We want to start selling tissue cassettes to hospital histology labs: the small plastic boxes with a hinged lid that carry one sample from the dissecting bench to the wax block. The lab uses each one once and keeps it for years, so reckon on 10 million a year. I need them made for about 2 cents apiece, and at no more than 4 g each, because we pay for the resin. We're a plastics moulding shop. Our tools open straight in two halves, with no sliding cores, and we have nobody to put parts together.

The sample can be 25 x 20 x 4 mm. Bits of 1.2 mm and up have to stay inside, while at least a quarter of the area above and below the sample is open to liquid. It goes through formalin, alcohol, xylene and wax at 60 °C, then onto a cold plate at -10 °C. Shut, it may be 45 mm long and 8 mm thick at most, or the processor baskets won't take it. The lid has to arrive attached, shut with a gloved thumb (25 N at most), open at the edge with 10 N or less, and hold against a 5 N push from inside. After the wax bath the technician takes it off by hand, without a tool.

What's left then backs the wax block. It sits on steel base moulds with a ledge for a 40 x 28 mm outline, and goes lengthways into a microtome clamp whose sprung jaws open to 41 mm and press with up to 50 N. Label printers need a front face at 45 degrees, with room for 20 x 4 mm of text that also takes pencil.

---

**What the box has to survive**

The cassette has two lives. First it is a closed cage in solvents and hot wax. Then the lid goes and the base is a clamped backing plate. The outline is fixed at 40 x 28 mm, so the freedom lies in the height, the grids, the lid and the way it locks. The loads are small: a thumb on the latch, 5 N from inside and 50 N end to end in the clamp. The hard part is doing it all in one cheap shot.

**One shot, lying open**

A separate lid, or one on a pin, needs a second moulding and someone to join them, 10 million times a year. At 2 cents that is out. So base, hinge and lid are moulded as one piece, open and flat, 80.2 mm long. A straight pull then reaches the inside of both halves.

**A resin for xylene and a clamp**

Polystyrene dissolves in xylene. Polypropylene would give a lasting hinge, but it swells in hot xylene and is about half as stiff. Acetal (POM) stands all the liquids and both temperatures, and has a modulus of 2.8 GPa. Its drawback is that it makes no lasting film hinge. Since the lid has to come off by hand anyway, I lock the lid without relying on the hinge.

**Height and grids**

A 1 mm floor and a 6 mm base leave 5 mm under the lid for a 4 mm sample. With a 1 mm lid the closed box is 7 mm thick.

Square holes of 1 mm at the floor's 1.95 mm pitch, tapered to 0.9 mm for the tool, would open only 0.9²/1.95² = 21% of the area. Crosswise slots do better. The floor has four columns of 14, and each slot narrows to 5.45 x 0.9 mm: 56 x 4.9 = 274 mm² out of a 795 mm² floor, or 34%. The lid has four columns of 16, which give 280 mm². Wax also sets in the floor slots and anchors the block.

The slots taper at 3 degrees because steel from one mould half shuts against the other there. Their inner mouths are rounded. A centre rib of 1.8 mm and two side ribs of 0.9 mm run lengthways. If these ribs alone carried the clamp, the mean stress would be 50 N / 3.6 mm² = 14 MPa, against a strength of 65 MPa.

**The writing face and the space behind it**

The front slopes at 45 degrees above a foot 1.5 mm high. A solid wedge there would be far thicker than the 1 mm walls; it would cool slowly and sink. I core it from below, leaving a 0.9 mm slope wall and a 0.7 mm deck on top. An upright 0.8 mm wall closes the chamber off from this hollow. The hollow also gives the latch a ledge to hook under, with no sliding core.

**A hinge that may break**

The bridge is 9.5 mm wide and 0.5 mm thick, with a groove underneath that leaves a web 0.25 mm thick and 0.6 mm long. Folded flat, the web is strained by 0.25 x π / (2 x 0.6) = 65%, more than acetal is likely to stand. It may crack as the lid closes.

A longer web would be strained less, but it folds into a bigger loop that holds the lid's rear edge up. Thinned over the bridge's full 1.4 mm length, it would hold the edge about 2 x 1.4/π - 0.25 = 0.64 mm up. The rear toes have only 0.6 mm to get under their ceilings, so they could land on the wall above. The web stays short and sits midway along the bridge, so that the lid lands square on the base. The bridge itself is kept to 1.4 mm because its stub goes into the microtome clamp with the base.

**Holding the rear edge**

Two hooks on the lid swing down inside the rear wall, and their toes roll into pockets at its foot. They reach about 0.65 mm under the pocket ceilings and hold whether or not the web is whole. Closed recesses in the wall would be undercuts that need slides; these pockets are open below and are cored from the underside. They go 0.8 mm into the rear wall, which is why that wall is 1.5 mm thick and not 1 mm like the sides. Two posts and a low sill in front of each pocket guide the hook and keep tissue out.

**A latch too short to bend**

The front blade reaches only 1.7 mm below the lid, and its barb has to move 0.3 mm to pass the deck. If the 0.8 mm blade itself bent, the strain would be 1.5 x 0.8 x 0.3 / 0.91² = 43%. So the blade stands on a strip of the lid's front edge, about 0.8 mm wide, with a 7.4 mm window behind it, and the strip twists. The window ends and blade roots are rounded, because the strain gathers there.

The barb enters on a face 20 degrees from the pull and leaves on one at 55 degrees, which holds against a push from inside but still slips out when the lid is peeled up. It catches 0.3 mm. A loose lid could slide forward off the ledge, so the rim under the lid stands 0.05 mm from the chamber's front wall and stops it. A tab at the left front corner peels the barb out from one end. It overhangs the slope, with a 3 mm gap under its tip for a finger.

**What the mould asks**

Injection moulding in a multi-cavity tool suits 10 million a year and forms grids, hinge and hooks in one shot. Walls are drafted 1 degree. The undersides of the toes and the barb are formed by steel reaching through windows in the lid. Base and lid each need their own gate, since the thin web freezes too soon to feed the lid. The mould leaves round marks 0.05 mm deep on floor, deck, lid and bridge. The one on the bridge thins the web to 0.20 mm over 3.7 mm of its width.

There are no bought parts and no assembly. The piece is ejected, cooled flat, inspected and packed open. The user closes it, rear hooks first and then the latch.

**Check against the brief**

- Cost, 2 cents: not costed. One piece, no slides, thin walls and no assembly serve it, but 2 cents / 3.3 g leaves 0.6 cents a gram for resin, press time and packing. Those have to be priced before the tool is ordered.
- Mass, 4 g: met, 2.31 cm³ x 1.41 = 3.3 g.
- Sample, 25 x 20 x 4 mm: met. Inside the rim there is 28.8 x 23.6 x 5 mm.
- Holding back 1.2 mm pieces: met, the slots narrow to 0.9 mm, and the gaps beside the rear hooks stay below that.
- Open area, a quarter: met, 34% below and 35% above.
- Liquids and temperatures: met by the choice of acetal, which stays tough at -10 °C and melts only near 165 °C. Years in store are met too, as it hardly ages indoors and unloaded.
- Closed size, 45 x 8 mm: met, about 40.7 mm with the folded web and 7.2 mm at most with the lid lifted in its play.
- Attached lid: met as delivered. If the web cracks on closing, a reopened lid is loose and has to go back by hand, toes first. This stays open: the buyer has to say whether a loose lid will do, or the hinge must be redrawn.
- Closing and opening force: to be tested. I estimate 12 to 20 N to shut and 6 to 8 N at the tab. The strip's ends may see 5 to 7% strain at one edge, against yield at about 9%, so this is the latch's weak spot.
- Holding 5 N from inside: to be tested. I estimate 12 N behind the latch when cool. At 60 °C acetal has about half its stiffness, which leaves some 6 N, so the test must include the hot wax.
- Lid off by hand: to be tested. A straight pull on an unharmed web would take about 2.2 mm² x 65 MPa = 140 N, so the user swings the lid back and levers it against the rear wall.
- Base mould, 40 x 28 mm: met. The underside is 39.8 x 27.8 mm, and the web's stub sits near the top edge, clear of it.
- Clamp opening, 41 mm: not shown, with only 0.1 mm to spare on paper. Torn mid-web, the base measures about 40.6 mm from foot to stub; torn at the far end of the web, 40 + 0.7 + 0.3 - 0.1 = 40.9 mm, where the 0.1 mm is the draft at the foot. With a 1.8 mm bridge that tear would leave 41.1 mm, too long for the jaws. Moulding tolerance and a ragged tear can use up the 0.1 mm, so the bridge must be made shorter, as the outline is fixed, and torn bases still have to be tried in the clamp.
- Clamp force, 50 N: to be tested. The floor ribs have ample margin in plain compression, but the thrust enters off their line: in front through the foot, ahead of the hollow, and behind through the web's stub near the top edge.
- Writing face, 20 x 4 mm of text: met, 45 degrees and about 26 mm wide (22 mm beside the shut tab), 5 mm high at the latch notch and more beside it. The mould steel must be etched to a fine matt grain there, so that the face takes pencil; that grain isn't in the model yet.

design.py (build123d, millimetres) builds the pieces and their assembly, and ends with product, the parts list, where each made piece names the folder of its shop programs. Its other words: bodies: what moves as one, the first standing still; holds_by: the pair that keeps a setting, or hand, or load; lifted: off the floor for this move; stops: copies that meet at the end of a range; order: each copy with the way it comes from, and how far; show: about six seconds of the product at work; limbs: a latch, tab or flap that bends as part of its piece; yearly: how many are made in a year; spec: the ratings, loads, sizes and flows of such a product.

FILE: design.py
"""Tissue embedding cassette with attached lid: one acetal moulding, lying open as it leaves the mould."""
from math import radians, tan

from build123d import *


DRAFT, SHUT_OFF = 1, 3  # degrees: on walls, and where steel shuts on steel
LEAN, SHUT_LEAN = tan(radians(DRAFT)), tan(radians(SHUT_OFF))

# Base: the standard cassette outline that microtome clamps, base moulds and baskets take
LENGTH, WIDTH, HEIGHT = 40, 28, 6
WALL, REAR_WALL, FLOOR = 1, 1.5, 1
SLOPE_RUN = 4.5  # writing face at 45 degrees, as cassette printers take it
FOOT = HEIGHT - SLOPE_RUN
NOSE_R, REAR_R, BOTTOM_R, TOP_R = 0.8, 0.5, 0.4, 0.25
CHAMBER_FRONT, CHAMBER_REAR = 7, LENGTH - REAR_WALL
FRONT_WALL, LEAD_IN = 0.8, 0.7  # upright wall between chamber and hollow, and the depth of the bevel at its top
DECK, SLOPE_WALL = 0.7, 0.9  # walls over the hollow under the writing face
RELIEF_DEPTH, RELIEF_HEIGHT = 0.8, 4.4  # rear corners, set back under the top edge
RELIEF_WIDTH = 1.8

# Grids: four columns of slots, in two fields with a crossbar between
SLOT, CENTRE_RIB, SIDE_RIB, BAR_R = 1, 1.8, 0.9, 0.25
FLOOR_GRID_Y, FLOOR_PITCH, FLOOR_CROSSBAR = 22.8, 1.95, 2
FLOOR_ROWS = 7  # in each field
LID_ROWS, LID_PITCH, LID_CROSSBAR = 8, 1.8, 1.6

# Hinge bridge and lid
BRIDGE_WIDTH, BRIDGE_LENGTH = 9.5, 1.4  # short, so that the base fits the microtome clamp wherever the web tears
BRIDGE, BRIDGE_LAND = 0.5, 1  # thickness of the bridge, and its flat between the two blended roots
WEB, WEB_LAND, WEB_R = 0.25, 0.6, 0.25  # break-away web, short so that it folds tightly and the toes meet their pockets
HINGE_Y = LENGTH + BRIDGE_LENGTH / 2
LID_LENGTH, LID, LID_CORNER_R, LID_EDGE_R = 35, 1, 0.5, 0.3
LID_START = LENGTH + BRIDGE_LENGTH
LID_END, LID_Z = LID_START + LID_LENGTH, HEIGHT - LID
RIM, RIM_HEIGHT, RIM_R, RIM_PLAY = 0.9, 1.6, 0.25, 0.3
RIM_WIDTH = WIDTH - 2 * (WALL + RIM_PLAY)
RIM_LENGTH = 2 * ((LID_ROWS - 1) * LID_PITCH + SLOT + RIM) + LID_CROSSBAR
RIM_START = LID_START + REAR_WALL + RIM_PLAY
LID_GRID_Y = RIM_START + RIM_LENGTH / 2
TAB_WIDTH, TAB_LENGTH, TAB_R, TAB_ROOT_R = 4.4, 3.8, 1.6, 1.2
PAD_LENGTH, PAD_HEIGHT = 2.7, 0.3
TAB_X, TAB_END = (TAB_WIDTH - WIDTH) / 2, LID_END + TAB_LENGTH

# Rear lock: the toes roll into pockets in the rear wall and hold the lid once the web has broken
HOOK_X, HOOK_WIDTH, HOOK_HEIGHT, HEEL_R = 9, 4.3, 4.5, 1.3
TOE, TOE_ROOT, TOE_TIP, TOE_R = 0.9, 3.3, 3.9, 0.25
POCKET_WIDTH, POCKET_TOP, GUARD_DEPTH, GUARD, SILL_TOP = 4.8, 2.7, 1.2, 0.6, 1.5
POCKET_DEPTH = 0.8

# Front latch: the barb snaps under the deck, behind the slot
LATCH_X, LATCH_WIDTH, LATCH_HEIGHT, BLADE, LATCH_R = -3, 6, 1.7, 0.8, 0.4
WINDOW, WINDOW_WIDTH, ROOT_R = 1.1, 7.4, 0.35  # the blade springs by twisting the strip in front of the window
BARB, ENTRY_ANGLE, RETURN_ANGLE = 0.4, 20, 55  # reach, and its two faces from the pull
LATCH_SLOT_WIDTH, LATCH_SLOT, NOTCH_DEPTH, LEDGE_R = 8.4, 1.6, 0.6, 0.5
LATCH_PLAY, STOP_PLAY = 0.1, 0.05  # blade to ledge, and rim to front wall
BLADE_Y = LID_END - BLADE
LEDGE_Y = 2 * HINGE_Y - BLADE_Y + LATCH_PLAY
STOP_Y = 2 * HINGE_Y - RIM_START - RIM_LENGTH - STOP_PLAY  # the front wall backs the rim, so a loose lid can't slide off the ledge
BARB_ROOT = DECK - LATCH_PLAY / tan(radians(RETURN_ANGLE))  # shut, the return face just touches the ledge
BARB_TIP = BARB_ROOT + BARB / tan(radians(RETURN_ANGLE))

# Round tool marks
MARK_DEPTH = 0.05
MARK_D, BRIDGE_MARK_D, BRIDGE_MARK_Y = 1.7, 3.8, 41.1
MARK_X, DECK_MARK_Y, LID_MARK_Y, FLOOR_MARK_X, FLOOR_MARK_STEP = 9.4, 5.8, 75.2, 6.6, 7.5

# The faces under toe and barb, from the lid's outer face upward: (y, z)
TOE_LINE = [(RIM_START + LID * LEAN, LID_Z), (RIM_START - TOE_ROOT * LEAN, HEIGHT + TOE_ROOT), (RIM_START - TOE, HEIGHT + TOE_TIP)]
BARB_LINE = [(BLADE_Y + (LID + BARB_ROOT) * LEAN, LID_Z), (BLADE_Y, HEIGHT + BARB_ROOT), (BLADE_Y - BARB, HEIGHT + BARB_TIP)]


def level(z):
    return Plane.XY.offset(z)


def block(width, y0, y1, z0, z1, angle=DRAFT):
    """A block whose sides lean in from z0 toward z1."""
    with BuildPart() as part:
        with BuildSketch(level(z0)), Locations((0, (y0 + y1) / 2)):
            Rectangle(width, y1 - y0)
        extrude(amount=abs(z1 - z0), taper=angle)
        if z1 < z0:
            mirror(about=level(z0), mode=Mode.REPLACE)
    return part.part


def chamber():
    """The room for the sample."""
    with BuildPart() as room:
        with BuildSketch(Plane.YZ):
            Polygon((CHAMBER_FRONT, HEIGHT), (STOP_Y + LEAD_IN * LEAN, HEIGHT - LEAD_IN), (STOP_Y + HEIGHT * LEAN, 0),
                    (LENGTH, 0), (LENGTH, HEIGHT), align=None)
        extrude(amount=WIDTH / 2, both=True)
        add(block(WIDTH - 2 * WALL, 0, CHAMBER_REAR, HEIGHT, FLOOR), mode=Mode.INTERSECT)
    return room.part


def hollow():
    """The room under the writing face and the deck, open below."""
    with BuildPart() as room:
        add(block(WIDTH - 2 * WALL, WALL, STOP_Y + HEIGHT * LEAN - FRONT_WALL, 0, HEIGHT - DECK))
        split(bisect_by=Plane((0, SLOPE_RUN, HEIGHT), z_dir=(0, 1, -1)).offset(SLOPE_WALL))
        fillet(room.edges().sort_by_distance((0, STOP_Y, HEIGHT))[0], TOP_R)  # root of the ledge
    return room.part


def reliefs():
    """The steps in the two rear corners."""
    y = LENGTH - RELIEF_DEPTH
    with BuildPart() as room:
        with BuildSketch(Plane.YZ):
            Polygon((y - RELIEF_HEIGHT * LEAN, 0), (LENGTH, 0), (LENGTH, RELIEF_HEIGHT + RELIEF_DEPTH), (y, RELIEF_HEIGHT), align=None)
        extrude(amount=WIDTH / 2, both=True)
        add(block(WIDTH - 2 * RELIEF_WIDTH, 0, LENGTH + 1, HEIGHT, 0), mode=Mode.SUBTRACT)
    return room.part


def slots(z, depth, y, width, rows, pitch, crossbar):
    """The slots of one grid, centred on y and sunk from z; their mouths round the bars between them."""
    length = (width - CENTRE_RIB) / 4 - SIDE_RIB / 2
    with BuildPart() as slot:
        with BuildSketch(Plane.YZ) as section, Locations((y, z)):
            Trapezoid(SLOT, depth, 90 - SHUT_OFF, rotation=180, align=(Align.CENTER, Align.MIN))
            Rectangle(pitch, depth, align=(Align.CENTER, Align.MIN))
            fillet(section.vertices().sort_by_distance((y, z))[:2], BAR_R)
        extrude(amount=length, both=True)
        add(block(length, y - pitch, y + pitch, z, z - depth, SHUT_OFF), mode=Mode.INTERSECT)
    with BuildPart() as grid:
        with GridLocations((width + CENTRE_RIB) / 2, (rows - 1) * pitch + SLOT + crossbar, 2, 2):
            with GridLocations(length + SIDE_RIB, pitch, 2, rows):
                add(slot.part)
    return grid.part


def floor_slots():
    width = WIDTH - 2 * (WALL + (HEIGHT - FLOOR) * LEAN)
    return slots(FLOOR, FLOOR, FLOOR_GRID_Y, width, FLOOR_ROWS, FLOOR_PITCH, FLOOR_CROSSBAR)


def lid_slots():
    return slots(HEIGHT, LID, LID_GRID_Y, RIM_WIDTH - 2 * RIM, LID_ROWS, LID_PITCH, LID_CROSSBAR)


def latch_slot():
    """The slot through the deck, and the notch that leads from it into the writing face."""
    with BuildPart() as room, Locations((LATCH_X, 0)):
        add(block(LATCH_SLOT_WIDTH, LEDGE_Y - LATCH_SLOT, LEDGE_Y, HEIGHT, HEIGHT - NOTCH_DEPTH - SLOPE_WALL))
        add(block(LATCH_SLOT_WIDTH, 0, LEDGE_Y, HEIGHT, HEIGHT - NOTCH_DEPTH))
    return room.part


def pockets():
    """The two pockets for the toes, cored from below."""
    with BuildPart() as room, GridLocations(2 * HOOK_X, 0, 2, 1):
        add(block(POCKET_WIDTH, CHAMBER_REAR - GUARD_DEPTH + GUARD, CHAMBER_REAR + POCKET_DEPTH, 0, POCKET_TOP))
    return room.part


def guards():
    """Two posts and a sill in front of each pocket: they guide the hook and keep the sample out."""
    front = CHAMBER_REAR - GUARD_DEPTH
    with BuildPart() as guard, GridLocations(2 * HOOK_X, 0, 2, 1):
        add(block(POCKET_WIDTH + 2 * GUARD, front, CHAMBER_REAR + POCKET_DEPTH, FLOOR, POCKET_TOP))
        add(block(POCKET_WIDTH, 0, CHAMBER_REAR, POCKET_TOP, SILL_TOP), mode=Mode.SUBTRACT)
    return guard.part


def rim():
    """The frame on the lid that nests in the chamber."""
    crest, top = RIM - RIM_HEIGHT * LEAN, HEIGHT + RIM_HEIGHT
    with BuildPart() as frame:
        with BuildSketch(level(HEIGHT)), Locations((0, LID_GRID_Y)):
            RectangleRounded(RIM_WIDTH, RIM_LENGTH, LID_CORNER_R)
        extrude(amount=RIM_HEIGHT, taper=DRAFT)
        extrude(frame.faces().sort_by(Axis.Z)[0], amount=LID)
        add(block(RIM_WIDTH - 2 * crest, RIM_START + crest, RIM_START + RIM_LENGTH - crest, top, HEIGHT), mode=Mode.SUBTRACT)
        add(block(RIM_WIDTH - 2 * RIM, RIM_START + RIM, RIM_START + RIM_LENGTH - RIM, HEIGHT, LID_Z, SHUT_OFF), mode=Mode.SUBTRACT)
        fillet(frame.faces().sort_by(Axis.Z)[-1].edges(), RIM_R)
    return frame.part


def prongs(rear, front):
    """Two side profiles, set at the rear hooks and the latch, with flanks that lean in from the lid's outer face."""
    parts = []
    for profile, x, width in ((rear, -HOOK_X, HOOK_WIDTH), (rear, HOOK_X, HOOK_WIDTH), (front, LATCH_X, LATCH_WIDTH)):
        with BuildPart() as prong:
            with BuildSketch(Plane.YZ.offset(x)):
                add(profile)
            extrude(amount=width, both=True)
            with Locations((x, 0)):
                add(block(width, LENGTH, TAB_END, LID_Z, HEIGHT + HOOK_HEIGHT, SHUT_OFF), mode=Mode.INTERSECT)
        parts.append(prong.part)
    return parts


def hooks():
    """Two rear hooks and the front latch."""
    back, top = RIM_START + RIM, HEIGHT + HOOK_HEIGHT
    heel, toe = (back - HOOK_HEIGHT * LEAN, top), (RIM_START - TOE + (HOOK_HEIGHT - TOE_TIP) * LEAN, top)
    with BuildSketch() as rear:
        Polygon(*TOE_LINE[:0:-1], (RIM_START, HEIGHT), (back, HEIGHT), heel, toe, align=None)
        fillet(rear.vertices().sort_by_distance(heel)[0], HEEL_R)
        fillet(rear.vertices().sort_by_distance(toe)[0], TOE_R)
    top, ramp = HEIGHT + LATCH_HEIGHT, (LATCH_HEIGHT - BARB_TIP) * tan(radians(ENTRY_ANGLE))
    with BuildSketch() as front:
        Polygon(*BARB_LINE[:0:-1], (BLADE_Y + BARB_ROOT * LEAN, HEIGHT), (LID_END, HEIGHT),
                (LID_END - LATCH_HEIGHT * LEAN, top), (BLADE_Y - BARB + ramp, top), align=None)
        fillet(front.vertices().group_by(Axis.Y)[-1], LATCH_R)
    return prongs(rear.sketch, front.sketch)


def windows():
    """The windows in the lid through which the mould forms toes and barb."""
    with BuildSketch() as rear:
        Polygon(*TOE_LINE, (RIM_START - TOE - (LID + TOE_TIP) * SHUT_LEAN, LID_Z), align=None)
    with BuildSketch() as front:
        Polygon(*BARB_LINE, (BLADE_Y - WINDOW + (LID + BARB_TIP) * SHUT_LEAN, HEIGHT + BARB_TIP), (BLADE_Y - WINDOW, LID_Z), align=None)
    return prongs(rear.sketch, front.sketch)


def marks():
    """The shallow round marks that the mould leaves on deck, lid, bridge and floor."""
    with BuildPart() as pins:
        with BuildSketch(level(HEIGHT)):
            with Locations((0, DECK_MARK_Y), (0, LID_MARK_Y)), GridLocations(2 * MARK_X, 0, 2, 1):
                Circle(MARK_D / 2)
            with Locations((0, BRIDGE_MARK_Y)):
                Circle(BRIDGE_MARK_D / 2)
        with BuildSketch(level(FLOOR)), Locations((0, FLOOR_GRID_Y)):
            with Locations((-FLOOR_MARK_X, 0), (FLOOR_MARK_X, 0), (0, -FLOOR_MARK_STEP), (0, FLOOR_MARK_STEP)):
                Circle(MARK_D / 2)
        extrude(amount=-MARK_DEPTH)
    return pins.part


def base():
    with BuildPart() as tray:
        add(block(WIDTH, 0, LENGTH, HEIGHT, 0))
        split(bisect_by=Plane((0, SLOPE_RUN, HEIGHT), z_dir=(0, 1, -1)))
        fillet([e for e in tray.edges() if e.center().Y < SLOPE_RUN - 1 and e.center().Z > BOTTOM_R], NOSE_R)
        fillet([e for e in tray.edges() if e.center().Y > CHAMBER_REAR and FLOOR < e.center().Z < LID_Z], REAR_R)
        fillet(tray.faces().sort_by(Axis.Z)[-1].edges(), TOP_R)
        fillet(tray.faces().sort_by(Axis.Z)[0].edges(), BOTTOM_R)
        add([reliefs(), chamber(), hollow()], mode=Mode.SUBTRACT)
        fillet(tray.faces().sort_by(Axis.Z)[-1].inner_wires()[0].edges(), TOP_R)
        add(guards())
        add([pockets(), latch_slot(), floor_slots()], mode=Mode.SUBTRACT)
        fillet(tray.edges().sort_by_distance((LATCH_X, LEDGE_Y, HEIGHT))[0], LEDGE_R)  # lead-in for the barb
    return tray.part


def lid():
    with BuildPart() as cover:
        # Plate with the lift tab
        with BuildSketch(level(HEIGHT)) as plate:
            with Locations((0, LID_START + LID_LENGTH / 2)):
                Rectangle(WIDTH, LID_LENGTH)
            with Locations((TAB_X, LID_END + TAB_LENGTH / 2)):
                Rectangle(TAB_WIDTH, TAB_LENGTH)
            fillet(plate.vertices().group_by(Axis.Y)[-1], TAB_R)
            fillet(plate.vertices().sort_by_distance((TAB_X + TAB_WIDTH / 2, LID_END))[0], TAB_ROOT_R)
            fillet(plate.vertices().group_by(Axis.Y)[0] + [plate.vertices().sort_by_distance((WIDTH / 2, LID_END))[0]], LID_CORNER_R)
        extrude(amount=-LID)
        draft(cover.faces().filter_by(Plane.XY, reverse=True), level(HEIGHT), -DRAFT)
        fillet(cover.faces().sort_by(Axis.Z)[0].edges(), LID_EDGE_R)

        # Finger pad on the tab
        with BuildSketch(level(HEIGHT)) as pad:
            with Locations((TAB_X, TAB_END - PAD_LENGTH / 2)):
                Rectangle(TAB_WIDTH, PAD_LENGTH)
            fillet(pad.vertices().group_by(Axis.Y)[-1], TAB_R)
        extrude(amount=PAD_HEIGHT, taper=SHUT_OFF)

        # Grid, rim and hooks
        add(lid_slots(), mode=Mode.SUBTRACT)
        add([rim(), *hooks()])
        add(windows(), mode=Mode.SUBTRACT)

        # Round ends of the latch window and round roots of the blade, where the strip twists
        with BuildSketch(level(LID_Z)), Locations((LATCH_X, BARB_LINE[0][0])):
            RectangleRounded(WINDOW_WIDTH, WINDOW + LID * SHUT_LEAN, ROOT_R, align=(Align.CENTER, Align.MAX))
        extrude(amount=LID, taper=DRAFT, mode=Mode.SUBTRACT)
        fillet(cover.edges().filter_by(Axis.Y).sort_by_distance((LATCH_X, LID_END, HEIGHT))[:2], ROOT_R)
    return cover.part


def make_cassette():
    with BuildPart() as cassette:
        add([base(), lid()])

        # Bridge with its break-away web
        with BuildSketch(Plane.YZ), Locations((HINGE_Y, HEIGHT)):
            Rectangle(BRIDGE_LENGTH + WALL, BRIDGE + WEB_R, align=(Align.CENTER, Align.MAX))
            for thickness, land in ((BRIDGE, BRIDGE_LAND), (WEB, WEB_LAND)):
                with Locations((0, -thickness - WEB_R)):
                    SlotCenterToCenter(land, 2 * WEB_R, mode=Mode.SUBTRACT)
        extrude(amount=BRIDGE_WIDTH / 2, both=True)
        add(marks(), mode=Mode.SUBTRACT)
    return cassette.part


if __name__ == "__main__":
    cassette = make_cassette()
    assembly = Compound(children=[
        Location((0, 0, 0)) * cassette,  # Cassette-1
    ])

SHUT, AJAR, BACK = 180, 175, -74  # degrees of the lid: latched, clear of the latch, and against the rear wall
AT_TAB, AT_LATCH = [TAB_X, TAB_END - PAD_LENGTH / 2, HEIGHT], [LATCH_X, BLADE_Y - 2 * WINDOW, LID_Z]
AT_SIDE = [WIDTH / 2, FLOOR_GRID_Y, HEIGHT / 2]
LID_ACT = {"joint": "lid", "grip": "Cassette-1", "hold": "Cassette-1", "source": "worked"}

product = {
    "name": "Tissue embedding cassette with hinged lid",
    "yearly": 10_000_000,
    "pieces": {"Cassette": {"folder": "cassette", "material": "acetal (POM)", "finish": "#f7b6a3 plastic"}},
    "bodies": {"base": ["Cassette-1"]},
    "limbs": [{"name": "lid", "of": "Cassette-1", "box": [[-WIDTH, HINGE_Y, 0], [WIDTH, TAB_END + 1, 2 * HEIGHT]],
               "at": [0, HINGE_Y, HEIGHT], "axis": [1, 0, 0], "range": [BACK, SHUT], "lifted": True, "holds_by": ["lid", "Cassette-1"]}],
    "stops": [{"joint": "lid", "at": SHUT, "between": ["lid", "Cassette-1"]}],
    "order": [{"put": ["Cassette-1"]}],
    "show": [{"move": {"lid": AJAR}, "seconds": 2.2}, {"move": {"lid": SHUT}, "seconds": 0.4}, {"move": {"lid": SHUT}, "seconds": 1},
             {"move": {"lid": AJAR}, "seconds": 0.4}, {"move": {"lid": 0}, "seconds": 2}],
    "spec": {
        "size": [TAB_END, WIDTH, HEIGHT + HOOK_HEIGHT], "grams": 3.3,  # lying open; shut it is 40 x 28 x 7, and the folded web stands out 0.7 behind
        "wetted": ["Cassette-1"], "meets": ["water", "formalin", "ethanol", "xylene", "paraffin wax"], "range_c": [-20, 65],
        "acts": [
            {"act": "fold the lid over", **LID_ACT, "from": 0, "to": AJAR, "at": AT_TAB, "by": ["yielding of the hinge web"],
             "curve": [[0, 0], [15, 0.15], [40, 0.2], [AJAR, 0.2]]},
            {"act": "snap cap close", **LID_ACT, "from": AJAR, "to": SHUT, "at": AT_LATCH, "by": [["lid", "Cassette-1"]],
             "curve": [[AJAR, 0.3], [178.1, 0.3], [178.9, 14], [179.4, 6], [179.8, 5], [179.9, -1], [SHUT, 5]]},
            # The corner tab peels the barb out from one end; a push behind the latch takes twice the force
            {"act": "snap cap open", **LID_ACT, "from": SHUT, "to": AJAR, "at": AT_TAB, "by": [["lid", "Cassette-1"]],
             "curve": [[SHUT, 0], [179.6, 6.5], [179.5, 3], [178.8, 3], [178.1, 0], [AJAR, 0]]},
            {"act": "swing the lid back to tear it off", **LID_ACT, "from": AJAR, "to": BACK, "at": AT_TAB, "by": ["tearing of the hinge web"],
             "curve": [[AJAR, 0], [150, 0.2], [BACK + 10, 0.2], [BACK + 2, 9], [BACK, 0]]},
            {"act": "lift", "mate": "base mould", "grip": "Cassette-1", "at": AT_SIDE, "from": 0, "to": 10,
             "by": ["weight"], "curve": [[0, 0.03], [10, 0.03]], "source": "worked"},
            # The force is that of the microtome's jaw, which its lever draws back
            {"act": "spring clamp", "mate": "microtome cassette clamp", "grip": "Cassette-1", "at": AT_SIDE, "from": 0, "to": 2,
             "by": ["sprung jaw of the microtome"], "curve": [[0, 30], [2, 45]], "source": "usual values"},
        ],
    },
}
